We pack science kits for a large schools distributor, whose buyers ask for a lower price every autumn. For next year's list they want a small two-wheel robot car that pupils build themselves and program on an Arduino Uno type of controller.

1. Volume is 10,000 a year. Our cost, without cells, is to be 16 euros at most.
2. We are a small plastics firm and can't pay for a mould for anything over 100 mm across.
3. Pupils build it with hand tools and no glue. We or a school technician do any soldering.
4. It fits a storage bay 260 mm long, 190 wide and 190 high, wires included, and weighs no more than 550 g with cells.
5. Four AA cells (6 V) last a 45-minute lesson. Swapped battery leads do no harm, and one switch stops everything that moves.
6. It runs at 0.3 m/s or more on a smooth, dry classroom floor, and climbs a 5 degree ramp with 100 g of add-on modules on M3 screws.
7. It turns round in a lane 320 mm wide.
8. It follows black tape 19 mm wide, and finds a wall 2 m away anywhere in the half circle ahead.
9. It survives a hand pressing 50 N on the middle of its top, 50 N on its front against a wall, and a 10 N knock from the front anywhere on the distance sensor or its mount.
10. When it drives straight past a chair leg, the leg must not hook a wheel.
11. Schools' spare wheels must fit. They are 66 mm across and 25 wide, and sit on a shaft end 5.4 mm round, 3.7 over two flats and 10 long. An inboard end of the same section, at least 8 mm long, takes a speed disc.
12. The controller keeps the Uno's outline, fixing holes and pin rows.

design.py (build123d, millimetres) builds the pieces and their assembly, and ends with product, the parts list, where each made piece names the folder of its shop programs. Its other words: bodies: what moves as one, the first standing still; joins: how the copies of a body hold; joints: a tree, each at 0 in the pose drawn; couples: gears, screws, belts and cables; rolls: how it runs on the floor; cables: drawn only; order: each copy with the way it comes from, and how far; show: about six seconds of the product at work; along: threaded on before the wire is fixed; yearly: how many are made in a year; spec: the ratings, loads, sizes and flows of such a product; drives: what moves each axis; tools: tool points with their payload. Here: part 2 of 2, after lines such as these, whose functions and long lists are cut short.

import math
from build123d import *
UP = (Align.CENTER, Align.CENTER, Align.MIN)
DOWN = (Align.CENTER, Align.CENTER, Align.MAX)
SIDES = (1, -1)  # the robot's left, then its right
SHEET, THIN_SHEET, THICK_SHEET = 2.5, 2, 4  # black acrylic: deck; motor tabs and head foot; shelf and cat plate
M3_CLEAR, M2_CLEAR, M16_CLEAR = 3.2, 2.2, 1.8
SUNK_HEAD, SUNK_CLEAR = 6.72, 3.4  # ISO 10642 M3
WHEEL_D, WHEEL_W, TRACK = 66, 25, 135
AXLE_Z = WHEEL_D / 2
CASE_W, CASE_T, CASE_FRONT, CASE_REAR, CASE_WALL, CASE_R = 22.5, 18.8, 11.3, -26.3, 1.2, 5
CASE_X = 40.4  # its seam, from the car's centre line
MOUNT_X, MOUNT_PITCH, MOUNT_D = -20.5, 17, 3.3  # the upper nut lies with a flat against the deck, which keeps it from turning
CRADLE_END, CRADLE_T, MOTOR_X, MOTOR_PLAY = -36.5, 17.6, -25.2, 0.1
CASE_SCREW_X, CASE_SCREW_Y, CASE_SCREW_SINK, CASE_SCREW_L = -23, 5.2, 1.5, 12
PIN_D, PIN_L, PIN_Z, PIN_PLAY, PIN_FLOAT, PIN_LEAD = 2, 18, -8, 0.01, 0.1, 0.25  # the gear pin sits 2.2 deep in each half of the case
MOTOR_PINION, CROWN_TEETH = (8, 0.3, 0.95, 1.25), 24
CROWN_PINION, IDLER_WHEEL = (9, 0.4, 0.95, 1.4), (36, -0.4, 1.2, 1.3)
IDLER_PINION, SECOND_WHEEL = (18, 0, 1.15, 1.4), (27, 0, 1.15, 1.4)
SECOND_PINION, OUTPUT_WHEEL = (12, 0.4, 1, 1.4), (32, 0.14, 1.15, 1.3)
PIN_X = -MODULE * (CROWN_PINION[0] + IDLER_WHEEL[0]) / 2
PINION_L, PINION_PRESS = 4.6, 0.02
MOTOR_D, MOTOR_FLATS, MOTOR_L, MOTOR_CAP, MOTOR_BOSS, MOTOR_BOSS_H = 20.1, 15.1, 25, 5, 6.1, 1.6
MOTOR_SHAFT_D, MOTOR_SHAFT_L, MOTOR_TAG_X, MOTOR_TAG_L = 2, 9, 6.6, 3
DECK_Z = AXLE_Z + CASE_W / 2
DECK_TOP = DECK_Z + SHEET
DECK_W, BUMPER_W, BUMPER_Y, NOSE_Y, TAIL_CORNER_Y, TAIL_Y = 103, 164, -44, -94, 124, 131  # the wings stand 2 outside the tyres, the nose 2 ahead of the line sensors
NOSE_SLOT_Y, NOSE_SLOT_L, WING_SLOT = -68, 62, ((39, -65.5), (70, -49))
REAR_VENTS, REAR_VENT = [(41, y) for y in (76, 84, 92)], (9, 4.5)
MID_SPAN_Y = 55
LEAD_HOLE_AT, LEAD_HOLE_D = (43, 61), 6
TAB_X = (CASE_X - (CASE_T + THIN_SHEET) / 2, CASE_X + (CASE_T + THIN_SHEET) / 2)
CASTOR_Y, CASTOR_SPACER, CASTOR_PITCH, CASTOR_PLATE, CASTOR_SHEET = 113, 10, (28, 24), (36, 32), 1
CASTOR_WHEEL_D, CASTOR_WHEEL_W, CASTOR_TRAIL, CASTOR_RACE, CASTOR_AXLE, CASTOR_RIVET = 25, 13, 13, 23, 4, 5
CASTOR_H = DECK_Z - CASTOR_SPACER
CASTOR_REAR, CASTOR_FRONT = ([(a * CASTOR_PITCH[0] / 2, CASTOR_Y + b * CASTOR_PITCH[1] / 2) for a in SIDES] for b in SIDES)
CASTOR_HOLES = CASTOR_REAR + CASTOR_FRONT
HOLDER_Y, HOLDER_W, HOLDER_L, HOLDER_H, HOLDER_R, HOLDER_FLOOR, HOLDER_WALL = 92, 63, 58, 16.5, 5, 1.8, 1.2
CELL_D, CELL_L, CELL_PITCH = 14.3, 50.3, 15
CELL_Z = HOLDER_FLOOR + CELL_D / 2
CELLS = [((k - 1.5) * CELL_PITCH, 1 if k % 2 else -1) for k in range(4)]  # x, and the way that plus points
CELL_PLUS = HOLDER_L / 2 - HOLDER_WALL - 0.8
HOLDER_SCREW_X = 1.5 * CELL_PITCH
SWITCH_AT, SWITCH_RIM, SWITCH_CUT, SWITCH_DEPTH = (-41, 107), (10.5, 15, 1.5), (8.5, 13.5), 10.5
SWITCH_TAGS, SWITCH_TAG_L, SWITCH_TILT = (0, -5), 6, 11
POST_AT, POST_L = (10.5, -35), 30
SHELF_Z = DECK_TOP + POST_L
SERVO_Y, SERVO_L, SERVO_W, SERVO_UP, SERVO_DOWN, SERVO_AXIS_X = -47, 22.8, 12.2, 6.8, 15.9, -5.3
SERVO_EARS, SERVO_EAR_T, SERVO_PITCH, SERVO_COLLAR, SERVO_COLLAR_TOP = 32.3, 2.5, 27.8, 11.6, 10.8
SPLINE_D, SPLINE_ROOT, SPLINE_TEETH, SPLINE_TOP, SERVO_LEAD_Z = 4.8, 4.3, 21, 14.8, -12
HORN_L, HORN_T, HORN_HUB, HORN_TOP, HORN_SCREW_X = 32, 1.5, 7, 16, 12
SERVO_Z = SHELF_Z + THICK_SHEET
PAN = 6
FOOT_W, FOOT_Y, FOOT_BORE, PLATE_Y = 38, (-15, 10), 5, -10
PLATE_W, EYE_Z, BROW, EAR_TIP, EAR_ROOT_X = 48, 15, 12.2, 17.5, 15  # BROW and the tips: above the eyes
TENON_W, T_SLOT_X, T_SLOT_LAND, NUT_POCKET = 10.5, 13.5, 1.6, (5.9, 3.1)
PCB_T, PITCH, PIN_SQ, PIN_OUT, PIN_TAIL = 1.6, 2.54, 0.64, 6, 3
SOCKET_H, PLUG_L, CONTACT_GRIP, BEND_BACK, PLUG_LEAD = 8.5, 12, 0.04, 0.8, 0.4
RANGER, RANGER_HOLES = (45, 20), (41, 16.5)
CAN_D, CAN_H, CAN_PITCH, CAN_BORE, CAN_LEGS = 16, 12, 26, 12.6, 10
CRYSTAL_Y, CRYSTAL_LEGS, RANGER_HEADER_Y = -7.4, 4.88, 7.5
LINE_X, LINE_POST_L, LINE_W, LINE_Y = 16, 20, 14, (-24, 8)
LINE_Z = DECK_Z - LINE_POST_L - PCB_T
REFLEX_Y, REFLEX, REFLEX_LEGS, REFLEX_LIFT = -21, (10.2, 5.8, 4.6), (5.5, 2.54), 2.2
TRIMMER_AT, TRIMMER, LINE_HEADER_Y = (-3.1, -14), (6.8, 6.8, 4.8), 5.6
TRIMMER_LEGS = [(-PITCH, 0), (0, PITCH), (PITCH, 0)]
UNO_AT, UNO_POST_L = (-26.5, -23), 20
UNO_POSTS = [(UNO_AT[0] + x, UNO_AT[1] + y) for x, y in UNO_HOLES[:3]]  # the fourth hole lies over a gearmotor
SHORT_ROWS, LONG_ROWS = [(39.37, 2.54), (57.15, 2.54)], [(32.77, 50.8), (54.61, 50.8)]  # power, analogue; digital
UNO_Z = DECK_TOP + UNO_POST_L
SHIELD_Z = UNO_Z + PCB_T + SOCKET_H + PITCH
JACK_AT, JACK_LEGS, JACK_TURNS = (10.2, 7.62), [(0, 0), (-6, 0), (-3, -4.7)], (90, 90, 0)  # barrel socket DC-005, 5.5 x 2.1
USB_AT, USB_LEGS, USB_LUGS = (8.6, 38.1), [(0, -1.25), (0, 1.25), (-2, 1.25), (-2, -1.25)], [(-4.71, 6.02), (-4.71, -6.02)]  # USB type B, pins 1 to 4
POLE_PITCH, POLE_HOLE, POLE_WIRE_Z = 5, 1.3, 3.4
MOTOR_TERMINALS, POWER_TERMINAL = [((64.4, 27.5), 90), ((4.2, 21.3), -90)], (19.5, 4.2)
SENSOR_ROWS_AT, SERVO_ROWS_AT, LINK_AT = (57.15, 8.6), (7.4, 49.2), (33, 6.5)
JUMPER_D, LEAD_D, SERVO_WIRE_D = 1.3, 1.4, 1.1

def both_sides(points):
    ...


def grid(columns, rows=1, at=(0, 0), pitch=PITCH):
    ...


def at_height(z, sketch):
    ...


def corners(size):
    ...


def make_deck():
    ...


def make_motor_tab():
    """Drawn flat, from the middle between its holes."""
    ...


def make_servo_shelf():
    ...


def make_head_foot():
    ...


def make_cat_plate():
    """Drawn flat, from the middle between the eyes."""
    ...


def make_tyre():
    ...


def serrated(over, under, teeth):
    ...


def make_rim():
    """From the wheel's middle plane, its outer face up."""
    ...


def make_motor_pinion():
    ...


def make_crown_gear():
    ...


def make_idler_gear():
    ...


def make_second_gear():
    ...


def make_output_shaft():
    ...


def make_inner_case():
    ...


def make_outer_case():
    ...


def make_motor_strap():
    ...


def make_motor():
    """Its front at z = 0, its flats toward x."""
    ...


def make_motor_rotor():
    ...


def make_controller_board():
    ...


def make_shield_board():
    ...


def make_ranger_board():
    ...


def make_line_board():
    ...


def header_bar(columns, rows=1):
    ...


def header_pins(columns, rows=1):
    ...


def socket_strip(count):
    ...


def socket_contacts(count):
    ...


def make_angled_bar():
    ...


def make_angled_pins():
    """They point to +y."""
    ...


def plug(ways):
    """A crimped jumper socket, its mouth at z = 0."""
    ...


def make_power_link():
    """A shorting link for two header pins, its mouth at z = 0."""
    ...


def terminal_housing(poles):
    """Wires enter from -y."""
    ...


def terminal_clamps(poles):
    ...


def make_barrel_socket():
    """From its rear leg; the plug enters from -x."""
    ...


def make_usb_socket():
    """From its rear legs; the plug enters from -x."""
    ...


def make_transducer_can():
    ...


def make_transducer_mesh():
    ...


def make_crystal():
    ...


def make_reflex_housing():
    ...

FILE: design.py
def make_reflex_optics():
    with BuildPart() as optics:
        with Locations(*[(x, 0, REFLEX_LIFT) for x, _ in grid(2, pitch=REFLEX_LEGS[0])]):
            Cylinder(1.7, REFLEX[2] + 1.6, align=UP)
        fillet(optics.edges().group_by(Axis.Z)[-1], 1.4)
        with Locations(*[(x, y, REFLEX_LIFT) for x, y in corners(REFLEX_LEGS)]):
            Box(0.45, 0.45, REFLEX_LIFT + PCB_T + 1, align=DOWN)
    return optics.part


def make_trimmer():
    with BuildPart() as trimmer:
        Box(*TRIMMER, align=UP)
        chamfer(trimmer.edges().filter_by(Axis.Z), 0.3)
        with BuildSketch(Plane.XY.offset(TRIMMER[2])):  # its rotor, with a cross slot
            Circle(2.2)
            Circle(1.9, mode=Mode.SUBTRACT)
            Rectangle(3, 0.6)
            Rectangle(0.6, 3)
        extrude(amount=-0.8, mode=Mode.SUBTRACT)
        with Locations(*TRIMMER_LEGS):
            Cylinder(0.25, PIN_TAIL, align=DOWN)
    return trimmer.part


# ---------------------------------------------------------------- bought units

def make_servo_case():
    with BuildPart() as case:
        with BuildSketch(Plane.XY.offset(-SERVO_DOWN)):
            RectangleRounded(SERVO_L, SERVO_W, 0.6)
        extrude(amount=SERVO_DOWN + SERVO_UP)
        for seam in (SERVO_LEAD_Z - 1, SERVO_EAR_T + 0.5):
            with BuildSketch(Plane.XY.offset(seam)):
                Rectangle(SERVO_L + 1, SERVO_W + 1)
                Rectangle(SERVO_L - 0.5, SERVO_W - 0.5, mode=Mode.SUBTRACT)
            extrude(amount=0.25, mode=Mode.SUBTRACT)
        with BuildSketch():
            RectangleRounded(SERVO_EARS, SERVO_W, 1)
            with Locations(*grid(2, pitch=SERVO_PITCH)):
                Circle(M2_CLEAR / 2, mode=Mode.SUBTRACT)
        extrude(amount=SERVO_EAR_T)
        with BuildSketch(Plane.XY.offset(SERVO_UP)):
            with Locations((SERVO_AXIS_X, 0)):
                Circle(SERVO_COLLAR / 2)
                with Locations((SERVO_COLLAR / 2 + 0.3, 0)):
                    Circle(2.8)
        extrude(amount=SERVO_COLLAR_TOP - SERVO_UP)
        with Locations((SERVO_AXIS_X, 0, SERVO_COLLAR_TOP)):
            Cylinder(SPLINE_D / 2 + 0.05, SERVO_COLLAR_TOP - SERVO_UP, align=DOWN, mode=Mode.SUBTRACT)
        with Locations((-SERVO_L / 2, 0, SERVO_LEAD_Z)):
            Box(4, 3 * SERVO_WIRE_D + 0.6, SERVO_WIRE_D + 0.6, mode=Mode.SUBTRACT)
    return case.part


def make_servo_output():
    with BuildPart() as output:
        with Locations((0, 0, SERVO_UP + 0.05)):
            Cylinder(SPLINE_D / 2, SERVO_COLLAR_TOP + 1 - SERVO_UP - 0.05, align=UP)
        extrude(at_height(SERVO_COLLAR_TOP + 1, serrated(SPLINE_D, SPLINE_ROOT, SPLINE_TEETH)), SPLINE_TOP - SERVO_COLLAR_TOP - 1)
        with Locations((0, 0, SPLINE_TOP)):
            Cylinder(1, 5, align=DOWN, mode=Mode.SUBTRACT)
    return output.part


def make_servo_horn():
    low = SERVO_COLLAR_TOP + 1.4
    with BuildPart() as horn:
        with BuildSketch(Plane.XY.offset(HORN_TOP)):
            Polygon((-HORN_L / 2 + 2, -2), (0, -3), (HORN_L / 2 - 2, -2), (HORN_L / 2 - 2, 2), (0, 3), (-HORN_L / 2 + 2, 2), align=None)
            with Locations(*grid(2, pitch=HORN_L - 4)):
                Circle(2)
            with Locations(*both_sides([(x, 0) for x in (5.5, 7.5, 9.5, 14.5)])):
                Circle(0.5, mode=Mode.SUBTRACT)
            with Locations(*both_sides([(HORN_SCREW_X, 0)])):
                Circle(0.75, mode=Mode.SUBTRACT)
        extrude(amount=-HORN_T)
        with Locations((0, 0, low)):
            Cylinder(HORN_HUB / 2, HORN_TOP - low, align=UP)
        extrude(at_height(low, serrated(SPLINE_D, SPLINE_ROOT, SPLINE_TEETH)), SPLINE_TOP - low, mode=Mode.SUBTRACT)
        Hole(M2_CLEAR / 2)
    return horn.part


def make_castor_plate():
    """From its top; the fork and the wheel hang below and trail to +y."""
    with BuildPart() as plate:
        with BuildSketch():
            RectangleRounded(*CASTOR_PLATE, 4)
            with Locations(*corners(CASTOR_PITCH)):
                Circle(M3_CLEAR / 2 + 0.2, mode=Mode.SUBTRACT)
        extrude(amount=-CASTOR_SHEET)
        with BuildSketch(Plane.XZ):  # upper ball race and king rivet
            Polygon((0, 1.2), (CASTOR_RIVET * 0.8, 1.2), (CASTOR_RIVET * 0.8, 0), (CASTOR_RACE / 2, 0), (CASTOR_RACE / 2, -2), (CASTOR_RACE / 2 - 1.5, -3), (CASTOR_RIVET / 2, -3),
                    (CASTOR_RIVET / 2, -6.1), (CASTOR_RIVET, -6.1), (CASTOR_RIVET * 0.8, -7.2), (0, -7.2), align=None)
        revolve(axis=Axis.Z)
    return plate.part


def make_castor_fork():
    axle, inside = CASTOR_WHEEL_D / 2 - CASTOR_H, CASTOR_WHEEL_W / 2 + 1
    with BuildPart() as fork:
        with Locations((0, 0, -3.05)):
            Cylinder(CASTOR_RACE / 2, 3, align=DOWN)
        fillet(fork.edges().group_by(Axis.Z)[-1], 1.5)
        for side in SIDES:
            with BuildSketch(Plane.YZ.offset(side * inside)):
                with BuildLine():
                    Polyline((CASTOR_TRAIL - 2.8, axle - 2.8), (-7.5, -9), (-7.5, -5), (7.5, -5), (CASTOR_TRAIL + 3.8, axle + 1.2))
                    RadiusArc((CASTOR_TRAIL + 3.8, axle + 1.2), (CASTOR_TRAIL - 2.8, axle - 2.8), 4)
                make_face()
            extrude(amount=CASTOR_SHEET, dir=(side, 0, 0))
        with Locations(Location((0, CASTOR_TRAIL, axle), (0, 90, 0))):  # hollow axle rivet
            Cylinder(CASTOR_AXLE / 2, 2 * inside)
            with Locations(*[(0, 0, side * (inside + CASTOR_SHEET + 0.4)) for side in SIDES]):
                Cylinder(3, 0.8)
            Cylinder(CASTOR_AXLE / 2 - 0.7, 3 * inside, mode=Mode.SUBTRACT)
        Hole(CASTOR_RIVET / 2 + 0.05, 8)
    return fork.part


def make_castor_wheel():
    with BuildPart() as wheel:
        Cylinder(CASTOR_WHEEL_D / 2, CASTOR_WHEEL_W)
        fillet(wheel.edges().filter_by(GeomType.CIRCLE), 2.5)
        Cylinder(CASTOR_AXLE, CASTOR_WHEEL_W + 1.8)
        Hole(CASTOR_AXLE / 2 + 0.05)
    return wheel.part


def make_holder_tray():
    inside = (HOLDER_W - 2 * HOLDER_WALL, HOLDER_L - 2 * HOLDER_WALL)
    with BuildPart() as tray:
        Box(HOLDER_W, HOLDER_L, HOLDER_H, align=UP)
        fillet(tray.edges().filter_by(Axis.Y).group_by(Axis.Z)[-1], HOLDER_R)
        with Locations((0, 0, HOLDER_FLOOR)):
            Box(*inside, HOLDER_H, align=UP, mode=Mode.SUBTRACT)
            with Locations(*grid(3, pitch=CELL_PITCH)):
                Box(1, inside[1], 4, align=UP)
        with BuildSketch(Plane.YZ):  # room for fingers
            Polygon((-12, HOLDER_H - 7), (12, HOLDER_H - 7), (19, HOLDER_H), (-19, HOLDER_H), align=None)
        extrude(amount=HOLDER_W, both=True, mode=Mode.SUBTRACT)
        with Locations(*[(x, 0, HOLDER_FLOOR) for x in (HOLDER_SCREW_X, -HOLDER_SCREW_X)]):
            CounterSinkHole(SUNK_CLEAR / 2, SUNK_HEAD / 2, counter_sink_angle=90)
        with Locations(*[Location((x, 0, CELL_Z), (90, 0, 0)) for x, _ in CELLS]):
            Cylinder(1.25, HOLDER_L, mode=Mode.SUBTRACT)
    return tray.part


def make_holder_contacts():
    wall, squeeze = HOLDER_L / 2 - HOLDER_WALL, 0.2
    length = wall + CELL_PLUS - CELL_L - 0.4 + squeeze
    with BuildPart() as spring:
        with BuildSketch(Plane.XZ):
            turns = [(4 - k / 4, k * length / 8, 0.1 if k % 2 else 0.35) for k in range(9)]
            Polygon(*[(r + wide, z) for r, z, wide in turns], *[(r - wide, z) for r, z, wide in reversed(turns)], align=None)
        revolve(axis=Axis.Z)
    with BuildPart() as eyelet:
        with BuildSketch(Plane.XZ):
            Polygon((0.8, -HOLDER_WALL - 0.4), (2.3, -HOLDER_WALL - 0.4), (2.3, -HOLDER_WALL), (1.25, -HOLDER_WALL), (1.25, 0), (4.5, 0), (4.5, 0.4), (0.8, 0.4), align=None)
        revolve(axis=Axis.Z)
    with BuildPart() as contacts:
        with Locations(*[Location((x, end * wall, CELL_Z), (end * 90, 0, 0)) for x, _ in CELLS for end in SIDES]):
            add(eyelet.part)
        with Locations(*[Location((x, way * (wall - 0.4), CELL_Z), (way * 90, 0, 0)) for x, way in CELLS]):
            Cylinder(2, wall - 0.4 - CELL_PLUS, align=UP)
        with Locations(*[Location((x, -way * (wall - 0.4), CELL_Z), (-way * 90, 0, 0)) for x, way in CELLS]):
            add(spring.part)
        with Locations(*[(x, end * (wall - 0.2), CELL_Z) for x, end in ((-CELL_PITCH, 1), (0, -1), (CELL_PITCH, 1))]):  # links: the cells lie in series
            Box(CELL_PITCH - 6, 0.4, 2)
    return contacts.part


def make_cell():
    with BuildPart() as cell:
        Cylinder(CELL_D / 2, CELL_L - 1.2, align=UP)
        fillet(cell.edges().filter_by(GeomType.CIRCLE), 0.5)
        Cylinder(2.55, CELL_L, align=UP)
    return cell.part


def make_switch_housing():
    width, length = SWITCH_CUT
    with BuildPart() as housing:
        Box(*SWITCH_RIM, align=UP)
        chamfer(housing.edges().group_by(Axis.Z)[-1], 0.5)
        Box(width - 0.3, length - 0.3, SWITCH_DEPTH, align=DOWN)
        with BuildSketch(Plane.YZ):  # snap wedges
            Polygon((length / 2 - 0.2, -SHEET), (length / 2 - 0.2, -7), (length / 2 + 0.45, -SHEET - 0.1), align=None)
            mirror(about=Plane.YZ)
        extrude(amount=1.9, both=True)
        with Locations((0, 0, -4)):
            Box(width - 1.7, length - 2.3, 8, align=UP, mode=Mode.SUBTRACT)
        with Locations(Location((0, 0, SWITCH_RIM[2] / 2), (0, 90, 0))):
            Cylinder(0.65, width - 0.8, mode=Mode.SUBTRACT)
        with Locations(*[(0, y, -SWITCH_DEPTH) for y in SWITCH_TAGS]):
            Box(2.8, 0.8, SWITCH_TAG_L, align=DOWN)
    return housing.part


def make_switch_rocker():
    reach = SWITCH_CUT[1] / 2 - 1.3
    rise = reach * math.tan(math.radians(SWITCH_TILT))
    with BuildPart() as rocker:
        with BuildSketch(Plane.YZ):
            Circle(reach)
            Polygon((0, 1), (-reach, 1 + rise), (-reach, -2), (reach, -2), (reach, 1 + rise), align=None, mode=Mode.INTERSECT)
        extrude(amount=SWITCH_CUT[0] / 2 - 1, both=True)
        Cylinder(0.6, SWITCH_CUT[0] - 0.9, rotation=(0, 90, 0))
    return rocker.part


# ---------------------------------------------------------------- standard fasteners

def screw(d, length, head, high, point=0.12):
    """A pan head with a cross recess, from the face that bears."""
    with BuildPart() as pan:
        with BuildSketch(Plane.XZ) as profile:
            Polygon((0, -length), (d / 2 - min(point, 0.4) * d, -length), (d / 2, point * d - length), (d / 2, 0), (head / 2, 0), (head / 2, high), (0, high), align=None)
            fillet(profile.vertices().group_by(Axis.X)[-1].sort_by(Axis.Y)[-1], high / 2)
        revolve(axis=Axis.Z)
        with Locations((0, 0, high)):
            Box(d, d / 4, high * 0.6, align=DOWN, mode=Mode.SUBTRACT)
            Box(d / 4, d, high * 0.6, align=DOWN, mode=Mode.SUBTRACT)
    return pan.part


def sunk_screw(length):
    """A countersunk M3 with a hexagon socket, from its top."""
    with BuildPart() as sunk:
        with BuildSketch(Plane.XZ):
            Polygon((0, -length), (1.2, -length), (1.5, 0.3 - length), (1.5, 1.5 - SUNK_HEAD / 2), (SUNK_HEAD / 2, 0), (0, 0), align=None)
        revolve(axis=Axis.Z)
        with BuildSketch():
            RegularPolygon(1, 6, major_radius=False)
        extrude(amount=-1.3, mode=Mode.SUBTRACT)
    return sunk.part


def hexagon(d, across, length):
    """A nut or a standoff, tapped right through."""
    with BuildPart() as bar:
        Cylinder(0.59 * across, length, align=UP)
        chamfer(bar.edges().filter_by(GeomType.CIRCLE), 0.08 * across)
        with BuildSketch():
            RegularPolygon(across / 2, 6, major_radius=False)
        extrude(amount=length, mode=Mode.INTERSECT)
        Hole(d / 2)
    return bar.part


def make_lock_nut():
    body = hexagon(3, 5.5, 2.4)
    with BuildPart() as nut:
        add(body)
        with Locations((0, 0, 2.4)):  # the collar round the nylon ring
            Cone(2.6, 2.2, 1.6, align=UP)
        Hole(1.5)
    return nut.part


def make_gear_pin():
    with BuildPart() as pin:
        Cylinder(PIN_D / 2, PIN_L, align=UP)
        chamfer(pin.edges().filter_by(GeomType.CIRCLE), 0.2)
    return pin.part


# ---------------------------------------------------------------- places

def spot(xy, z, turn=0, flip=False):
    return Location((*xy, z)) * Rot(0, 0, turn) * Rot(180 * flip, 0, 0)


GEARBOXES = [Location(Plane((side * CASE_X, 0, AXLE_Z), x_dir=(0, -1, 0), z_dir=(side, 0, 0))) for side in SIDES]
MOTORS = [box * Location(Plane((MOTOR_X, 0, 0), x_dir=(0, 0, 1), z_dir=(1, 0, 0))) for box in GEARBOXES]
MOUNTS = [box * Pos(MOUNT_X, side * MOUNT_PITCH / 2) for box in GEARBOXES for side in SIDES]
PINS = [box * Pos(PIN_X, 0) for box in GEARBOXES]
CASTOR = spot((0, CASTOR_Y), CASTOR_H)
HOLDER = spot((0, HOLDER_Y), DECK_TOP)
CELL_PLACES = [HOLDER * Location((x, way * (CELL_PLUS - CELL_L), CELL_Z), (-way * 90, 0, 0)) for x, way in CELLS]
PAN_AXIS = spot((SERVO_AXIS_X, SERVO_Y), SERVO_Z, PAN)
HEAD = PAN_AXIS * Pos(0, 0, HORN_TOP)
RANGER_FRONT = HEAD * Location(Plane((0, PLATE_Y + THICK_SHEET / 2, THIN_SHEET + EYE_Z), x_dir=(-1, 0, 0), z_dir=(0, 1, 0)))
CANS = [RANGER_FRONT * spot(at, 0, flip=True) for at in grid(2, pitch=CAN_PITCH)]
LINES = [spot((side * LINE_X, NOSE_SLOT_Y), LINE_Z) for side in SIDES]
UNO, SHIELD = spot(UNO_AT, UNO_Z), spot(UNO_AT, SHIELD_Z)
ANGLED = [RANGER_FRONT * Pos(0, RANGER_HEADER_Y, PCB_T), *[line * Pos(0, LINE_HEADER_Y, PCB_T) for line in LINES]]
TERMINALS = [SHIELD * spot(at, PCB_T, turn) for at, turn in MOTOR_TERMINALS]
POWER = SHIELD * spot(POWER_TERMINAL, PCB_T)
ANGLED_PLUGS = [[header * Location((x, BEND_BACK + PITCH, PITCH / 2), (-90, 0, 0)) for x, _ in grid(4)[:ways]] for header, ways in zip(ANGLED, (4, 3, 3))]
SENSOR_PINS = [SHIELD * spot(at, PCB_T + PITCH) for at in grid(6, 3, SENSOR_ROWS_AT)]  # rows: A0 to A5, GND, +5 V
SENSOR_PLUGS = [[SENSOR_PINS[k] for k in pins] for pins in ((14, 2, 3, 8), (13, 7, 1), (12, 6, 0))]  # ranger, left line, right line
SERVO_PLUG = SHIELD * spot(grid(3, 2, SERVO_ROWS_AT)[1], PCB_T + PITCH)

if __name__ == "__main__":
    tab, tyre, rim, strap = make_motor_tab(), make_tyre(), make_rim(), make_motor_strap()
    inner_case, outer_case, motor, rotor, pinion = make_inner_case(), make_outer_case(), make_motor(), make_motor_rotor(), make_motor_pinion()
    crown, idler, second, output, pin = make_crown_gear(), make_idler_gear(), make_second_gear(), make_output_shaft(), make_gear_pin()
    line_board, reflex, optics, trimmer = make_line_board(), make_reflex_housing(), make_reflex_optics(), make_trimmer()
    can, mesh, cell, jumper_plug = make_transducer_can(), make_transducer_mesh(), make_cell(), plug(1)
    angled_bar, angled_pins, motor_terminal, motor_clamps = make_angled_bar(), make_angled_pins(), terminal_housing(5), terminal_clamps(5)
    short_socket, short_contacts, long_socket, long_contacts = socket_strip(6), socket_contacts(6), socket_strip(8), socket_contacts(8)
    short_bar, short_pins, long_bar, long_pins = header_bar(6), header_pins(6), header_bar(8), header_pins(8)
    m3_screw, motor_screw, servo_screw, ranger_screw = screw(3, 6, 5.6, 2.4), screw(3, 30, 5.6, 2.4), screw(2, 10, 4, 1.6), screw(1.6, 8, 3.2, 1.3)
    shelf_screw = screw(3, 8, 5.6, 2.4)
    case_screw, foot_screw, holder_screw, flush_screw = screw(1.7, CASE_SCREW_L, 3.2, 1.4, 0.8), screw(2, 7, 3.8, 1.66, 0.8), sunk_screw(10), sunk_screw(6)
    m3_nut, lock_nut, servo_nut, ranger_nut = hexagon(3, 5.5, 2.4), make_lock_nut(), hexagon(2, 4, 1.6), hexagon(1.6, 3.2, 1.3)
    spacer, standoff, post = hexagon(3, 5.5, CASTOR_SPACER), hexagon(3, 5.5, UNO_POST_L), hexagon(3, 5.5, POST_L)
    posts, line_posts, ears = both_sides([POST_AT]), both_sides([(LINE_X, NOSE_SLOT_Y)]), both_sides([(SERVO_PITCH / 2, SERVO_Y)])
    t_slots, holder_holes = both_sides([(T_SLOT_X, PLATE_Y)]), both_sides([(HOLDER_SCREW_X, HOLDER_Y)])
    assembly = Compound(children=[
        Location((0, 0, DECK_Z)) * make_deck(),  # Deck-1
        *[Location((side * x - THIN_SHEET / 2, -MOUNT_X, AXLE_Z)) * Location(Plane.YZ) * tab for side in SIDES for x in TAB_X],  # Motor tab
        *[box * Rot(180, 0, 0) * inner_case for box in GEARBOXES],  # Inner case
        *[box * outer_case for box in GEARBOXES],  # Outer case
        *[box * Pos(CASE_SCREW_X, side * CASE_SCREW_Y, CASE_T / 2 - CASE_SCREW_SINK) * case_screw for box in GEARBOXES for side in SIDES],  # Case screw
        *[place * motor for place in MOTORS],  # Motor
        *[place * rotor for place in MOTORS],  # Motor rotor
        *[place * Pos(0, 0, MOTOR_SHAFT_L - PINION_L) * pinion for place in MOTORS],  # Motor pinion
        *[box * strap for box in GEARBOXES],  # Motor strap
        *[place * Pos(0, 0, PIN_Z) * pin for place in PINS],  # Gear pin
        *[place * crown for place in PINS],  # Crown gear
        *[box * idler for box in GEARBOXES],  # Idler gear
        *[place * second for place in PINS],  # Second gear
        *[box * output for box in GEARBOXES],  # Output shaft
        *[box * Pos(0, 0, TRACK / 2 - CASE_X) * rim for box in GEARBOXES],  # Rim
        *[Location((side * TRACK / 2, 0, AXLE_Z), (0, 90, 0)) * tyre for side in SIDES],  # Tyre
        *[place * Pos(0, 0, CASE_T / 2 + THIN_SHEET) * motor_screw for place in MOUNTS],  # Motor screw
        *[place * spot((0, 0), -CASE_T / 2 - THIN_SHEET, flip=True) * lock_nut for place in MOUNTS],  # Motor nut
        CASTOR * make_castor_plate(),  # Castor plate-1
        CASTOR * make_castor_fork(),  # Castor fork-1
        Location((0, CASTOR_Y + CASTOR_TRAIL, CASTOR_WHEEL_D / 2), (0, 90, 0)) * make_castor_wheel(),  # Castor wheel-1
        *[spot(at, CASTOR_H) * spacer for at in CASTOR_HOLES],  # Castor spacer
        *[spot(at, CASTOR_H - CASTOR_SHEET, flip=True) * m3_screw for at in CASTOR_HOLES],  # Castor screw
        *[spot(at, DECK_TOP) * flush_screw for at in CASTOR_FRONT],  # Flush screw
        *[spot(at, DECK_TOP) * m3_screw for at in CASTOR_REAR + line_posts],  # Deck screw
        *[spot(at, DECK_Z, flip=True) * m3_screw for at in UNO_POSTS + posts],  # Deck screw
        HOLDER * make_holder_tray(),  # Holder tray-1
        HOLDER * make_holder_contacts(),  # Holder contacts-1
        CELL_PLACES[0] * cell,  # Dark cell-1
        *[place * cell for place in CELL_PLACES[1:]],  # Cell
        *[spot(at, DECK_TOP + HOLDER_FLOOR) * holder_screw for at in holder_holes],  # Holder screw
        *[spot(at, DECK_Z, flip=True) * m3_nut for at in holder_holes],  # Holder nut
        spot(SWITCH_AT, DECK_TOP) * make_switch_housing(),  # Switch housing-1
        spot(SWITCH_AT, DECK_TOP + SWITCH_RIM[2] / 2) * Rot(SWITCH_TILT, 0, 0) * make_switch_rocker(),  # Switch rocker-1
        *[spot(at, DECK_TOP, 30) * standoff for at in UNO_POSTS],  # Standoff
        *[spot(at, LINE_Z + PCB_T, 30) * standoff for at in line_posts],  # Standoff
        *[spot(at, UNO_Z + PCB_T) * m3_screw for at in UNO_POSTS],  # Board screw
        *[spot(at, LINE_Z, flip=True) * m3_screw for at in line_posts],  # Board screw
        UNO * make_controller_board(),  # Controller board-1
        UNO * spot(JACK_AT, PCB_T) * make_barrel_socket(),  # Barrel socket-1
        UNO * spot(USB_AT, PCB_T) * make_usb_socket(),  # USB socket-1
        *[UNO * spot(at, PCB_T) * short_socket for at in SHORT_ROWS],  # Short socket
        *[UNO * spot(at, PCB_T) * short_contacts for at in SHORT_ROWS],  # Short socket contacts
        *[UNO * spot(at, PCB_T) * long_socket for at in LONG_ROWS],  # Long socket
        *[UNO * spot(at, PCB_T) * long_contacts for at in LONG_ROWS],  # Long socket contacts
        SHIELD * make_shield_board(),  # Shield board-1
        *[SHIELD * spot(at, 0, flip=True) * short_bar for at in SHORT_ROWS],  # Short header
        *[SHIELD * spot(at, 0, flip=True) * short_pins for at in SHORT_ROWS],  # Short header pins
        *[SHIELD * spot(at, 0, flip=True) * long_bar for at in LONG_ROWS],  # Long header
        *[SHIELD * spot(at, 0, flip=True) * long_pins for at in LONG_ROWS],  # Long header pins
        *[place * motor_terminal for place in TERMINALS],  # Motor terminal
        *[place * motor_clamps for place in TERMINALS],  # Motor terminal clamps
        POWER * terminal_housing(2),  # Power terminal-1
        POWER * terminal_clamps(2),  # Power terminal clamps-1
        SHIELD * spot(SENSOR_ROWS_AT, PCB_T) * header_bar(6, 3),  # Sensor header-1
        SHIELD * spot(SENSOR_ROWS_AT, PCB_T) * header_pins(6, 3),  # Sensor header pins-1
        SHIELD * spot(SERVO_ROWS_AT, PCB_T) * header_bar(3, 2),  # Servo header-1
        SHIELD * spot(SERVO_ROWS_AT, PCB_T) * header_pins(3, 2),  # Servo header pins-1
        SHIELD * spot(LINK_AT, PCB_T) * header_bar(2),  # Link header-1
        SHIELD * spot(LINK_AT, PCB_T) * header_pins(2),  # Link header pins-1
        SHIELD * spot(LINK_AT, PCB_T + PITCH) * make_power_link(),  # Power link-1
        *[place * line_board for place in LINES],  # Line board
        *[place * spot((0, REFLEX_Y), 0, flip=True) * reflex for place in LINES],  # Reflex sensor
        *[place * spot((0, REFLEX_Y), 0, flip=True) * optics for place in LINES],  # Reflex sensor optics
        *[place * spot(TRIMMER_AT, PCB_T) * trimmer for place in LINES],  # Trimmer
        *[spot(at, DECK_TOP) * post for at in posts],  # Shelf post
        *[spot(at, SERVO_Z) * shelf_screw for at in posts],  # Shelf screw
        Location((0, 0, SHELF_Z)) * make_servo_shelf(),  # Servo shelf-1
        spot((0, SERVO_Y), SERVO_Z) * make_servo_case(),  # Servo case-1
        *[spot(at, SERVO_Z + SERVO_EAR_T) * servo_screw for at in ears],  # Servo screw
        *[spot(at, SHELF_Z, flip=True) * servo_nut for at in ears],  # Servo nut
        PAN_AXIS * make_servo_output(),  # Servo output-1
        PAN_AXIS * make_servo_horn(),  # Servo horn-1
        HEAD * screw(2, 5, 4, 1.6),  # Horn screw-1
        HEAD * make_head_foot(),  # Head foot-1
        *[HEAD * spot(at, THIN_SHEET) * foot_screw for at in both_sides([(HORN_SCREW_X, 0)])],  # Foot screw
        RANGER_FRONT * Pos(0, 0, -THICK_SHEET) * make_cat_plate(),  # Cat plate-1
        *[HEAD * spot(at, 0, flip=True) * m3_screw for at in t_slots],  # Plate screw
        *[HEAD * spot(at, THIN_SHEET + T_SLOT_LAND, 30) * m3_nut for at in t_slots],  # Plate nut
        RANGER_FRONT * make_ranger_board(),  # Ranger board-1
        *[place * can for place in CANS],  # Transducer
        *[place * mesh for place in CANS],  # Transducer mesh
        RANGER_FRONT * spot((0, CRYSTAL_Y), 0, flip=True) * make_crystal(),  # Crystal-1
        *[RANGER_FRONT * spot(at, -THICK_SHEET, flip=True) * ranger_screw for at in corners(RANGER_HOLES)],  # Ranger screw
        *[RANGER_FRONT * spot(at, PCB_T) * ranger_nut for at in corners(RANGER_HOLES)],  # Ranger nut
        *[place * angled_bar for place in ANGLED],  # Angled header
        *[place * angled_pins for place in ANGLED],  # Angled header pins
        *[place * jumper_plug for places in ANGLED_PLUGS + SENSOR_PLUGS for place in places],  # Jumper plug
        SERVO_PLUG * plug(3),  # Servo plug-1
    ])


# ---------------------------------------------------------------- wiring

def end(place, at=(0, 0, 0), way=(0, 0, 1)):
    """A point of a placed part, and the way that a wire leaves it."""
    start = (place * Pos(*at)).position
    return start, (place * Pos(Vector(at) + Vector(way))).position - start


def wire(d, colour, first, way, last, on_head=0):
    """From one end through the points of its way to the other; the first on_head points turn with the head."""
    points = [first[0], *map(Vector, way), last[0]]
    headings = [first[1], *[(b - a).normalized() + (c - b).normalized() for a, b, c in zip(points, points[1:], points[2:])], -last[1]]
    return {"d": d, "finish": f"{colour} plastic",
            "through": [["head" if k < on_head else "chassis", [round(v, 2) for v in p], [round(v, 3) for v in h.normalized()]]
                        for k, (p, h) in enumerate(zip(points, headings))]}


def beside(way, step):
    return [Vector(p) + Vector(step) for p in way]


def plug_end(place, x=0):
    return end(place, (x, 0, PLUG_L - 1))


def pole_end(place, poles, k):
    return end(place, (grid(poles, pitch=POLE_PITCH)[k][0], 0, POLE_WIRE_Z), (0, -1, 0))


def above(place, rise):
    return (place * Pos(0, 0, PLUG_L + rise)).position


def ranger_wires():
    loop = [(-9, -46, 156), (-19, -34, 166), (-28, -19, 155), (-31, -10, 132), (-28, -6, 110), (-12, -4, 102), (10, -3, 103)]
    return [wire(JUMPER_D, colour, plug_end(head), [above(head, 7), *beside(loop, (-k * JUMPER_D * 0.7 + 1.4, k * JUMPER_D * 0.7, 0)), above(foot, 7) + Vector(-4, 2, 0), above(foot, 1)], plug_end(foot), 2)
            for k, (colour, head, foot) in enumerate(zip(("red", "black", "brown", "white"), ANGLED_PLUGS[0], SENSOR_PLUGS[0]))]


def line_wires():
    climb = [(0, -46, 12.5), (0, -53, 20), (0, -54, 32), (2, -53, 45), (9, -48, 54), (18, -40, 63), (21, -28, 72), (20.5, -28.5, 85), (21.5, -30, 96)]
    wires = []
    for side, colours, heads, feet in zip(SIDES, (("purple", "grey", "white"), ("black", "white", "grey")), ANGLED_PLUGS[1:], SENSOR_PLUGS[1:]):
        for k, (colour, head, foot) in enumerate(zip(colours, heads, feet)):
            across = (k - 1 + 1.5 * side) * JUMPER_D
            sag = above(head, 7.5) + Vector(-side * 4, 0, -6.5)
            arch = above(foot, 10.6 - 1.4 * k) + Vector(-2, k - 8.4, 0)
            wires.append(wire(JUMPER_D, colour, plug_end(head), [above(head, 3) + Vector(-side * 0.4, 0, -0.7), sag, *beside(climb, (across, 0, 0)), arch, above(foot, 2.4) + Vector(-0.1, -0.4, 0)], plug_end(foot)))
    return wires


def servo_wires():
    loop = [(-18, SERVO_Y, SERVO_Z + SERVO_LEAD_Z - 0.5), (-30, -44, 59), (-40, -31, 52), (-33, -8, 52.5), (-5, 10, 57), (16, 26, 59), (19, 40, 69), (9, 42, 90), (-8, 33, 104)]
    case = spot((0, SERVO_Y), SERVO_Z)
    return [wire(SERVO_WIRE_D, colour, end(case, (1.5 - SERVO_L / 2, k * SERVO_WIRE_D, SERVO_LEAD_Z), (-1, 0, 0)),
                 [*beside(loop[:1], (0, k * SERVO_WIRE_D, 0)), *beside(loop[1:], (0, 0, k * SERVO_WIRE_D)), above(SERVO_PLUG, 7) + Vector(3 + k * PITCH, 1.5, 0), above(SERVO_PLUG, 1) + Vector(k * PITCH, 0, 0)],
                 plug_end(SERVO_PLUG, k * PITCH))
            for k, colour in zip((-1, 0, 1), ("orange", "red", "brown"))]


def motor_wires():
    ways = ([(49, 14, 81), (53, 22, 71), (48, 40, 59), (45, 56, 53)],
            [(48, -3, 81), (51, 0, 71), (43, 4, 59), (28, 5, 55.5), (0, 3, 54), (-28, 14, 60), (-46, 36, 61), (-46, 55, 54)])
    wires = []
    for side, motor_place, way, poles in zip(SIDES, MOTORS, ways, ((3, 4), (0, 1))):
        for k, (colour, pole) in enumerate(zip(("red", "black"), poles)):
            x, y = side * LEAD_HOLE_AT[0], LEAD_HOLE_AT[1]
            start = pole_end(TERMINALS[0], 5, pole)
            tag = Vector(side * CASE_X, MOTOR_L + MOTOR_TAG_L - MOTOR_X, AXLE_Z + (1 - 2 * k) * MOTOR_TAG_X), Vector(0, 1, 0)
            drop = [(x, y - 1.2, DECK_TOP + 1), (x - side, y - 2.4, tag[0].Z + 2)] if k == 0 else [(x, y + 1.2, DECK_TOP + 1), (x, y + 1.2, AXLE_Z + 3), (x - side, y - 1, tag[0].Z + 2)]
            wires.append(wire(LEAD_D, colour, start, [start[0] + start[1] * 5, *beside(way, (0, (2 * k - 1) * 1.5, 0)), *drop], tag))
    return wires

def battery_wires():
    plus, minus = (end(HOLDER, (CELLS[k][0], -HOLDER_L / 2 - 0.4, CELL_Z), (0, -1, 0)) for k in (0, 3))
    tag_in, tag_out = (end(spot(SWITCH_AT, DECK_TOP), (0, y, -SWITCH_DEPTH - SWITCH_TAG_L), (0, 0, -1)) for y in SWITCH_TAGS)
    x, first_vent, last_vent = -REAR_VENTS[0][0], REAR_VENTS[0][1], REAR_VENTS[-1][1]
    rise = [(-41, 20, 56), (-42, -8, 57), (-32, -23, 64), (-20, -28, 73)]
    red_pole, black_pole = pole_end(POWER, 2, 0), pole_end(POWER, 2, 1)
    return [wire(LEAD_D, "red", plus, [(-29.5, 55.5, 55.5), (-37, 62, 55), (x + 2, 72, 53), (x + 2, first_vent, DECK_TOP - 1), (x + 2, 79, 31), (x + 2, 89, 19), (x + 1, 102, 19)], tag_in),
            wire(LEAD_D, "red", tag_out, [(x, 100.4, 26), (x - 0.5, 96.7, 24.5), (x - 1, 93, 26.2), (x - 1.5, 91.5, 30), (x - 2, 91.5, 35), (x - 2, last_vent, DECK_TOP - 1), (x - 1, 86, 53), (-38, 60, 52), *rise, (-13.5, -28.5, 81.5), red_pole[0] + red_pole[1] * 5], red_pole),
            wire(LEAD_D, "black", minus, [(17, 56, 55.5), (0, 50, 54), (-25, 40, 54), *beside(rise, (1.5, 0, -1.5)), (-9, -28, 81.5), black_pole[0] + black_pole[1] * 5], black_pole)]


# ---------------------------------------------------------------- product

def copies(name, *numbers):
    """Copies 1 to n of a piece, or m to n."""
    first, last = (1, *numbers)[-2:]
    return [f"{name}-{k}" for k in range(first, last + 1)]


def made(folder, material, finish, **more):
    return {"folder": folder, "material": material, "finish": finish, **more}


def bought(name, material, finish, grams, **more):
    return {"bought": name, "material": material, "finish": finish, "grams": grams, **more}


def brass_standoff(length):
    return bought(f"brass standoff M3 x {length}, tapped through", "brass", "brass", round(0.16 * length, 1),
                  threads=[{"male": False, "d": 3, "pitch": 0.5, "from": [0, 0, z], "to": [0, 0, length / 2]} for z in (0, length)])


def two_parts(first, second, name, finish, grams, metal="tin"):
    """A connector: its plastic body and its metal."""
    return {first: bought(name, "PBT-GF30", finish, grams), second: bought(name, "brass", metal, grams)}


def put(what, way=(0, 0, 1), travel=30, **more):
    return {"put": what if isinstance(what, list) else [what], "from": [round(v, 4) for v in way], "travel": travel, **more}


def hinge(name, on, moves, at, axis, **more):
    return {"name": name, "type": "hinge", "on": on, "moves": moves, "at": list(at), "axis": list(axis), **more}


def pair(first, second, number):
    return [f"{first}-{number}", f"{second}-{number}"]


def gearmotor_steps(n, side):
    out = (side, 0, 0)
    return [put(f"Inner case-{n}"), put(f"Gear pin-{n}", out), put(f"Crown gear-{n}", out), put(f"Idler gear-{n}", out),
            {"group": f"motor {n}", "steps": [put(pair("Motor", "Motor rotor", n)), put(f"Motor pinion-{n}", (0, -1, 0))]},
            put(f"@motor {n}", out), put(f"Second gear-{n}", out), put(f"Output shaft-{n}", out, 45), put(f"Outer case-{n}", out),
            put(copies("Case screw", 2 * n - 1, 2 * n), out), put(f"Motor strap-{n}", (0, 1, 0)),
            put(f"Motor tab-{2 * n}", out), put(copies("Motor screw", 2 * n - 1, 2 * n), out, 40)]


def line_steps(n):
    return [put(f"Line board-{n}"), put(f"Trimmer-{n}"), put(pair("Angled header", "Angled header pins", n + 1)),
            put(pair("Reflex sensor", "Reflex sensor optics", n), BELOW)]


BELOW = (0, 0, -1)
AHEAD = (math.sin(math.radians(PAN)), -math.cos(math.radians(PAN)), 0)
BEHIND = tuple(-v for v in AHEAD)
NAMED_SIDES = [(1, "left", 1), (2, "right", -1)]
MOTOR_NAME = "small brushed DC motor 130, 6 V, 9600 rpm, 1 A stalled, knurled shaft"
SERVO_NAME = "hobby servo micro 9 g, plastic gears, 0.15 N m, 4.8 to 6 V"
CASTOR_NAME = "swivel castor, top plate 36 x 32, 25 x 13 nylon, 10 kg"
HOLDER_NAME = "battery holder 4 x AA, 63 x 58 x 16.5, leads, 6 V"
SWITCH_NAME = "rocker switch KCD11, 1-pole, 3 A"
TRANSDUCER_NAME = "ultrasonic transducer 40 kHz, 16 mm"
REFLEX_NAME = "reflective optical sensor TCRT5000"

product = {
    "name": "Two-wheel Arduino robot car",
    "yearly": 10000,
    "pieces": {
        "Deck": made("deck", "acrylic", "black plastic"),
        "Motor tab": made("motor_tab", "acrylic", "black plastic"),
        "Servo shelf": made("servo_shelf", "acrylic", "black plastic"),
        "Head foot": made("head_foot", "acrylic", "black plastic"),
        "Cat plate": made("cat_plate", "acrylic", "black plastic"),
        "Rim": made("rim", "ABS", "#e8b20e plastic"),
        "Tyre": made("tyre", "rubber NR", "black rubber"),
        "Inner case": made("inner_case", "ABS", "#e8b20e plastic"),
        "Outer case": made("outer_case", "ABS", "#e8b20e plastic"),
        "Motor pinion": made("motor_pinion", "acetal (POM)", "white plastic"),
        "Crown gear": made("crown_gear", "acetal (POM)", "white plastic"),
        "Idler gear": made("idler_gear", "acetal (POM)", "white plastic"),
        "Second gear": made("second_gear", "acetal (POM)", "white plastic"),
        "Output shaft": made("output_shaft", "acetal (POM)", "white plastic"),
        "Motor strap": made("motor_strap", "TPU", "clear", flexible=True),
        "Controller board": made("controller_board", "FR4", "#1c4f9c plastic"),
        "Shield board": made("shield_board", "FR4", "#1c4f9c plastic"),
        "Ranger board": made("ranger_board", "FR4", "#1c4f9c plastic"),
        "Line board": made("line_board", "FR4", "#1c4f9c plastic"),
        "Motor": bought(MOTOR_NAME, "steel", "zinc steel", 11.5),
        "Motor rotor": bought(MOTOR_NAME, "steel", "steel", 5.4),
        "Gear pin": {"bought": "ISO2338 2x18"},
        "Servo case": bought(SERVO_NAME, "PC", "#1f36b4 plastic", 8.3),
        "Servo output": bought(SERVO_NAME, "acetal (POM)", "white plastic", 0.4,
                               threads=[{"male": False, "d": 2, "pitch": 0.4, "from": [0, 0, SPLINE_TOP], "to": [0, 0, SPLINE_TOP - 5]}]),
        "Servo horn": bought("servo horn, two arms, 32 long, 21-tooth spline", "PA6", "white plastic", 0.3),
        "Castor plate": bought(CASTOR_NAME, "zinc steel", "zinc steel", 14),
        "Castor fork": bought(CASTOR_NAME, "zinc steel", "zinc steel", 11),
        "Castor wheel": bought(CASTOR_NAME, "PA6", "white plastic", 6),
        "Holder tray": bought(HOLDER_NAME, "PP", "black plastic", 10),
        "Holder contacts": bought(HOLDER_NAME, "spring steel, nickel plated", "nickel", 3, flexible=True),  # only its four springs flex
        "Cell": {"bought": "CELL AA", "finish": "#2d56d2 plastic", "grams": 23},
        "Dark cell": {"bought": "CELL AA", "finish": "#26221f plastic", "grams": 23},
        "Switch housing": bought(SWITCH_NAME, "PA6", "black plastic", 1.4),
        "Switch rocker": bought(SWITCH_NAME, "PA6", "black plastic", 0.5),
        "Barrel socket": bought("barrel socket DC-005, 5.5 x 2.1, 2.5 A", "brass legs in PBT", "black plastic", 1.4),
        "USB socket": bought("USB socket type B, for boards", "brass", "nickel", 3.4),
        **two_parts("Short socket", "Short socket contacts", "socket strip 1x6, 2.54 mm, 3 A", "black plastic", 0.2),
        **two_parts("Long socket", "Long socket contacts", "socket strip 1x8, 2.54 mm, 3 A", "black plastic", 0.3),
        **two_parts("Short header", "Short header pins", "straight pin header 1x6, 2.54 mm, 3 A", "black plastic", 0.2),
        **two_parts("Long header", "Long header pins", "straight pin header 1x8, 2.54 mm, 3 A", "black plastic", 0.25),
        **two_parts("Sensor header", "Sensor header pins", "straight pin header 3x6, 2.54 mm, 3 A", "#e6d22a plastic", 0.55),
        **two_parts("Servo header", "Servo header pins", "straight pin header 2x3, 2.54 mm, 3 A", "black plastic", 0.2),
        **two_parts("Link header", "Link header pins", "straight pin header 1x2, 2.54 mm, 3 A", "black plastic", 0.07),
        "Power link": bought("shorting link, 2.54 mm pitch, 3 A", "brass contact in PBT", "#e6d22a plastic", 0.1),
        **two_parts("Angled header", "Angled header pins", "angled pin header 1x4, 2.54 mm, 3 A", "black plastic", 0.15),
        **two_parts("Motor terminal", "Motor terminal clamps", "screw terminal block KF301, 5 poles, 5 mm, 10 A", "#3b8fdc plastic", 2.2),
        **two_parts("Power terminal", "Power terminal clamps", "screw terminal block KF301, 2 poles, 5 mm, 10 A", "#3b8fdc plastic", 0.9),
        "Transducer": bought(TRANSDUCER_NAME, "brass legs in an aluminium can", "aluminium", 1.9),
        "Transducer mesh": bought(TRANSDUCER_NAME, "steel", "dark grey paint", 0.1),
        "Crystal": bought("quartz crystal HC-49S, 8 MHz", "steel", "nickel", 0.5),
        "Reflex sensor": bought(REFLEX_NAME, "PC", "black plastic", 0.2),
        "Reflex sensor optics": bought(REFLEX_NAME, "copper legs in epoxy", "#7fb2e0 plastic", 0.15),
        "Trimmer": bought("trimmer potentiometer 3362P, 10k", "copper legs in PBT", "#2a62c4 plastic", 0.4),
        "Jumper plug": bought("crimp socket plug, 1 way, 2.54 mm pitch, 3 A", "brass contact in PA6", "black plastic", 0.15),
        "Servo plug": bought("crimp socket plug, 3 ways, 2.54 mm pitch, 3 A", "brass contacts in PA6", "black plastic", 0.4),
        "Castor spacer": brass_standoff(CASTOR_SPACER),
        "Standoff": brass_standoff(UNO_POST_L),
        "Shelf post": brass_standoff(POST_L),
        **{name: {"bought": "ISO7045 M3x6"} for name in ("Castor screw", "Deck screw", "Board screw", "Plate screw")},
        "Shelf screw": {"bought": "ISO7045 M3x8"},
        **{name: {"bought": "ISO4032 M3"} for name in ("Holder nut", "Plate nut")},
        "Motor screw": {"bought": "ISO7045 M3x30", "finish": "blackened steel"},
        "Motor nut": {"bought": "ISO10511 M3", "finish": "blackened steel"},
        "Holder screw": {"bought": "ISO10642 M3x10"},
        "Flush screw": {"bought": "ISO10642 M3x6"},
        "Servo screw": {"bought": "ISO7045 M2x10"},
        "Servo nut": {"bought": "ISO4032 M2"},
        "Horn screw": {"bought": "ISO7045 M2x5"},
        "Ranger screw": {"bought": "ISO7045 M1.6x8"},
        "Ranger nut": {"bought": "ISO4032 M1.6"},
        "Case screw": {"bought": "TAPPING 1.7x12"},
        "Foot screw": {"bought": "TAPPING 2x7"},
    },
    "bodies": {
        "chassis": ["Deck-1"],
        **{f"{name} {body}": [f"{piece}-{n}" for piece in pieces] for n, name, _ in NAMED_SIDES for body, pieces in (
            ("wheel", ("Output shaft", "Rim", "Tyre")), ("second gear", ("Second gear",)), ("idler", ("Idler gear",)),
            ("crown gear", ("Crown gear",)), ("rotor", ("Motor rotor", "Motor pinion")))},
        "head": ["Servo output-1", "Servo horn-1", "Horn screw-1", "Head foot-1", "Cat plate-1", "Ranger board-1", "Crystal-1",
                 *pair("Angled header", "Angled header pins", 1), *copies("Foot screw", 2), *copies("Plate screw", 2), *copies("Plate nut", 2),
                 *copies("Transducer", 2), *copies("Transducer mesh", 2), *copies("Ranger screw", 4), *copies("Ranger nut", 4), *copies("Jumper plug", 4)],
        "castor fork": ["Castor fork-1"],
        "castor wheel": ["Castor wheel-1"],
        "rocker": ["Switch rocker-1"],
    },
    "joins": [
        # press: the tyre is stretched on, and sockets, plugs and link grip their pins with sprung contacts
        *[[f"{a}-{n}", f"{b}-{n}", how] for n in (1, 2) for a, b, how in (
            ("Motor pinion", "Motor rotor", "press"), ("Rim", "Output shaft", "press"), ("Tyre", "Rim", "press"),
            ("Motor strap", "Inner case", "snap"), ("Motor strap", "Outer case", "snap"),
            ("Trimmer", "Line board", "solder"), ("Reflex sensor optics", "Line board", "solder"),
            ("Short header pins", "Short socket contacts", "press"), ("Long header pins", "Long socket contacts", "press"))],
        *[[part, "Controller board-1", "solder"] for part in ("Barrel socket-1", "USB socket-1", *copies("Short socket contacts", 2), *copies("Long socket contacts", 2))],
        *[[part, "Shield board-1", "solder"] for part in (*copies("Short header pins", 2), *copies("Long header pins", 2), *copies("Motor terminal clamps", 2),
                                                          "Power terminal clamps-1", "Sensor header pins-1", "Servo header pins-1", "Link header pins-1")],
        *[[part, "Ranger board-1", "solder"] for part in (*copies("Transducer", 2), "Crystal-1", "Angled header pins-1")],
        *[[f"Angled header pins-{n + 1}", f"Line board-{n}", "solder"] for n in (1, 2)],
        *[[f"Jumper plug-{k}", pins, "press"] for k, pins in enumerate(
            ["Angled header pins-1"] * 4 + ["Angled header pins-2"] * 3 + ["Angled header pins-3"] * 3 + ["Sensor header pins-1"] * 10, 1)],
        ["Servo plug-1", "Servo header pins-1", "press"],
        ["Power link-1", "Link header pins-1", "press"],
        ["Switch housing-1", "Deck-1", "snap"],
        # each cell lies in its trough and is gripped lengthwise between spring and plus contact
        *[[cell, "Holder tray-1", "rests"] for cell in ("Dark cell-1", *copies("Cell", 3))],
    ],
    "joints": [
        *[joint for _, name, side in NAMED_SIDES for joint in (
            hinge(f"{name} wheel", "chassis", f"{name} wheel", (side * CASE_X, 0, AXLE_Z), (1, 0, 0)),
            hinge(f"{name} second gear", "chassis", f"{name} second gear", (side * CASE_X, -PIN_X, AXLE_Z), (1, 0, 0)),
            hinge(f"{name} idler", "chassis", f"{name} idler", (side * CASE_X, 0, AXLE_Z), (1, 0, 0)),
            hinge(f"{name} crown gear", "chassis", f"{name} crown gear", (side * CASE_X, -PIN_X, AXLE_Z), (1, 0, 0)),
            hinge(f"{name} rotor", "chassis", f"{name} rotor", (side * CASE_X, -MOTOR_X, AXLE_Z), (0, 1, 0)))],
        hinge("pan", "chassis", "head", PAN_AXIS.position, (0, 0, 1), range=[-90 - PAN, 90 - PAN]),
        hinge("castor swivel", "chassis", "castor fork", CASTOR.position, (0, 0, 1)),
        hinge("castor roll", "castor fork", "castor wheel", (0, CASTOR_Y + CASTOR_TRAIL, CASTOR_WHEEL_D / 2), (1, 0, 0)),
        hinge("switch", "chassis", "rocker", (*SWITCH_AT, DECK_TOP + SWITCH_RIM[2] / 2), (1, 0, 0), range=[-2 * SWITCH_TILT, 0],
              holds_by=["Switch rocker-1", "Switch housing-1"]),
    ],
    "couples": [couple for n, name, side in NAMED_SIDES for couple in (
        {"follows": f"{name} second gear", "drive": f"{name} wheel", "ratio": -OUTPUT_WHEEL[0] / SECOND_PINION[0], "between": pair("Second gear", "Output shaft", n)},
        {"follows": f"{name} idler", "drive": f"{name} second gear", "ratio": -SECOND_WHEEL[0] / IDLER_PINION[0], "between": pair("Idler gear", "Second gear", n)},
        {"follows": f"{name} crown gear", "drive": f"{name} idler", "ratio": -IDLER_WHEEL[0] / CROWN_PINION[0], "between": pair("Crown gear", "Idler gear", n)},
        {"follows": f"{name} rotor", "drive": f"{name} crown gear", "ratio": side * CROWN_TEETH / MOTOR_PINION[0], "between": pair("Motor pinion", "Crown gear", n)})],
    "drives": [  # the wheels' peak is the gearmotor's rating; the tyres slip at about 0.06 N m
        *[{"joint": f"{name} wheel", "by": pair("Motor", "Motor rotor", n), "rated": 0.03, "peak": 0.08, "speed": 600} for n, name, _ in NAMED_SIDES],
        {"joint": "pan", "by": ["Servo case-1", "Servo output-1"], "rated": 0.05, "peak": 0.15, "speed": 500},
    ],
    "tools": [{"on": "Deck-1", "at": [0, MID_SPAN_Y, DECK_TOP], "payload_kg": 0.1}],
    "rolls": {"along": [0, -1, 0], "wheels": [["left wheel", "Tyre-1"], ["right wheel", "Tyre-2"], ["castor roll", "Castor wheel-1"]]},
    # Rails:
    #   6 V, 2.8 A at the peak: four AA cells, red lead through the rocker switch (3 A, the only stop), black lead direct, to the shield's
    #     power terminal, its 3 A resetting fuse and reverse-polarity MOSFET. It feeds the four bridges, the servo's regulator and, through the yellow link,
    #     a blocking diode and the VIN pin, the controller. An adapter or USB feeds the controller alone: neither reaches the cells or a drive.
    #   5 V, 0.7 A: the shield's low-drop regulator, behind the switch. It feeds the servo headers.
    #   5 V, 0.5 A: the controller's low-drop regulator, or USB. It feeds the logic, the ranger (15 mA) and the line sensors (2 x 25 mA).
    # Loads and sensors:
    #   left motor: MOSFET bridge M2 (switches of 4 A, direction from the shift register, PWM on D3), red and black lead from the +x terminal
    #   right motor: bridge M3 (the same, PWM on D6), red and black lead from the +x terminal, across under the controller
    #     Each motor takes about 0.2 A on the road and 1 A stalled; its bridge then drops 0.1 V.
    #   pan servo, 0.7 A stalled, with its own potentiometer and driver: D10, orange, red and brown lead to the servo header
    #   ranger: trigger A2, echo A3, four jumpers whose loop is the slack for panning
    #   line sensors: left A1, right A0, three jumpers each through the deck's well
    "cables": [*battery_wires(), *motor_wires(), *servo_wires(), *ranger_wires(), *line_wires()],
    "order": [
        put("Deck-1"),
        put(copies("Castor spacer", 4), BELOW), put(copies("Deck screw", 2)), put(copies("Flush screw", 2)),
        put(copies("Standoff", 3)), put(copies("Shelf post", 2)), put(copies("Deck screw", 5, 9), BELOW),
        put(copies("Standoff", 4, 5), BELOW), put(copies("Deck screw", 3, 4)),
        # The inner tab hangs in its slot; the gearmotor slides in from the side with the outer tab, and its two screws pilot it
        *[step for n, name, side in NAMED_SIDES for step in (
            put(f"Motor tab-{2 * n - 1}", travel=40),
            {"group": f"{name} gearmotor", "steps": gearmotor_steps(n, side)}, put(f"@{name} gearmotor", (side, 0, 0), 45),
            put(copies("Motor nut", 2 * n - 1, 2 * n), (-side, 0, 0), 8))],
        put(["Castor plate-1", "Castor fork-1", "Castor wheel-1"], BELOW), put(copies("Castor screw", 4), BELOW),
        put(["Switch housing-1", "Switch rocker-1"]),
        put(["Holder tray-1", "Holder contacts-1"]), put(copies("Holder screw", 2)), put(copies("Holder nut", 2), BELOW),
        *[step for n, name, _ in NAMED_SIDES for step in ({"group": f"{name} line sensor", "steps": line_steps(n)}, put(f"@{name} line sensor", BELOW))],
        put(copies("Board screw", 4, 5), BELOW),
        {"group": "controller", "steps": [
            put("Controller board-1"), put(["Barrel socket-1", "USB socket-1"]),
            *[put(pair(f"{size} socket", f"{size} socket contacts", n)) for size in ("Short", "Long") for n in (1, 2)]]},
        put("@controller"), put(copies("Board screw", 3)),
        {"group": "shield", "steps": [
            put("Shield board-1"), *[put(pair(f"{size} header", f"{size} header pins", n), BELOW) for size in ("Short", "Long") for n in (1, 2)],
            *[put(pair("Motor terminal", "Motor terminal clamps", n)) for n in (1, 2)], put(pair("Power terminal", "Power terminal clamps", 1)),
            *[put(pair(f"{kind} header", f"{kind} header pins", 1)) for kind in ("Sensor", "Servo", "Link")], put("Power link-1")]},
        put("@shield"),
        {"group": "servo", "steps": [
            put("Servo shelf-1"), put(["Servo case-1", "Servo output-1"]), put(copies("Servo screw", 2)), put(copies("Servo nut", 2), BELOW)]},
        put("@servo"), put(copies("Shelf screw", 2)),
        {"group": "head", "steps": [
            put("Cat plate-1"),
            {"group": "ranger", "steps": [
                put("Ranger board-1"), put("Crystal-1", AHEAD), *[put(pair("Transducer", "Transducer mesh", n), AHEAD) for n in (1, 2)],
                put(pair("Angled header", "Angled header pins", 1), BEHIND)]},
            put("@ranger", BEHIND), put(copies("Ranger screw", 4), AHEAD), put(copies("Ranger nut", 4), BEHIND),
            {"group": "foot", "steps": [put("Head foot-1"), put("Servo horn-1", BELOW), put(copies("Foot screw", 2))]},
            put("@foot", BELOW), put(copies("Plate nut", 2), AHEAD), put(copies("Plate screw", 2), BELOW)]},
        put("@head"), put("Horn screw-1", travel=45),
        *[step for n, name, side in NAMED_SIDES for step in (
            {"group": f"{name} wheel", "steps": [put(f"Rim-{n}"), put(f"Tyre-{n}", (-side, 0, 0))]}, put(f"@{name} wheel", (side, 0, 0)))],
        *[put(one, (0, 1, 0) if 5 <= k <= 10 else (0, 0, 1), 10) for k, one in enumerate(copies("Jumper plug", 20), 1)],
        put("Servo plug-1", travel=10),
        put(["Dark cell-1", *copies("Cell", 3)]),
    ],
    "show": [
        {"light": True, "seconds": 0.3},
        {"move": {"roll": 200}, "seconds": 1.5},
        {"move": {"pan": 75}, "seconds": 0.7},
        {"move": {"pan": -85}, "seconds": 1},
        {"move": {"pan": -PAN}, "seconds": 0.6},
        {"move": {"roll": 80, "castor swivel": 180}, "seconds": 1.2},
        {"move": {"roll": 300, "castor swivel": 360}, "seconds": 1.5},
    ],
    "spec": {"grams": 495, "volts": 6,
             "loads": [{"on": "Deck-1", "newtons": 50, "way": BELOW, "at": [0, MID_SPAN_Y, DECK_TOP]},  # a hand on the deck
                       {"on": "Deck-1", "newtons": 50, "way": [0, 1, 0], "at": [0, NOSE_Y, DECK_TOP]},  # the bumper against a wall
                       {"on": "Cat plate-1", "newtons": 10, "way": BEHIND}]},  # a knock on the head
}
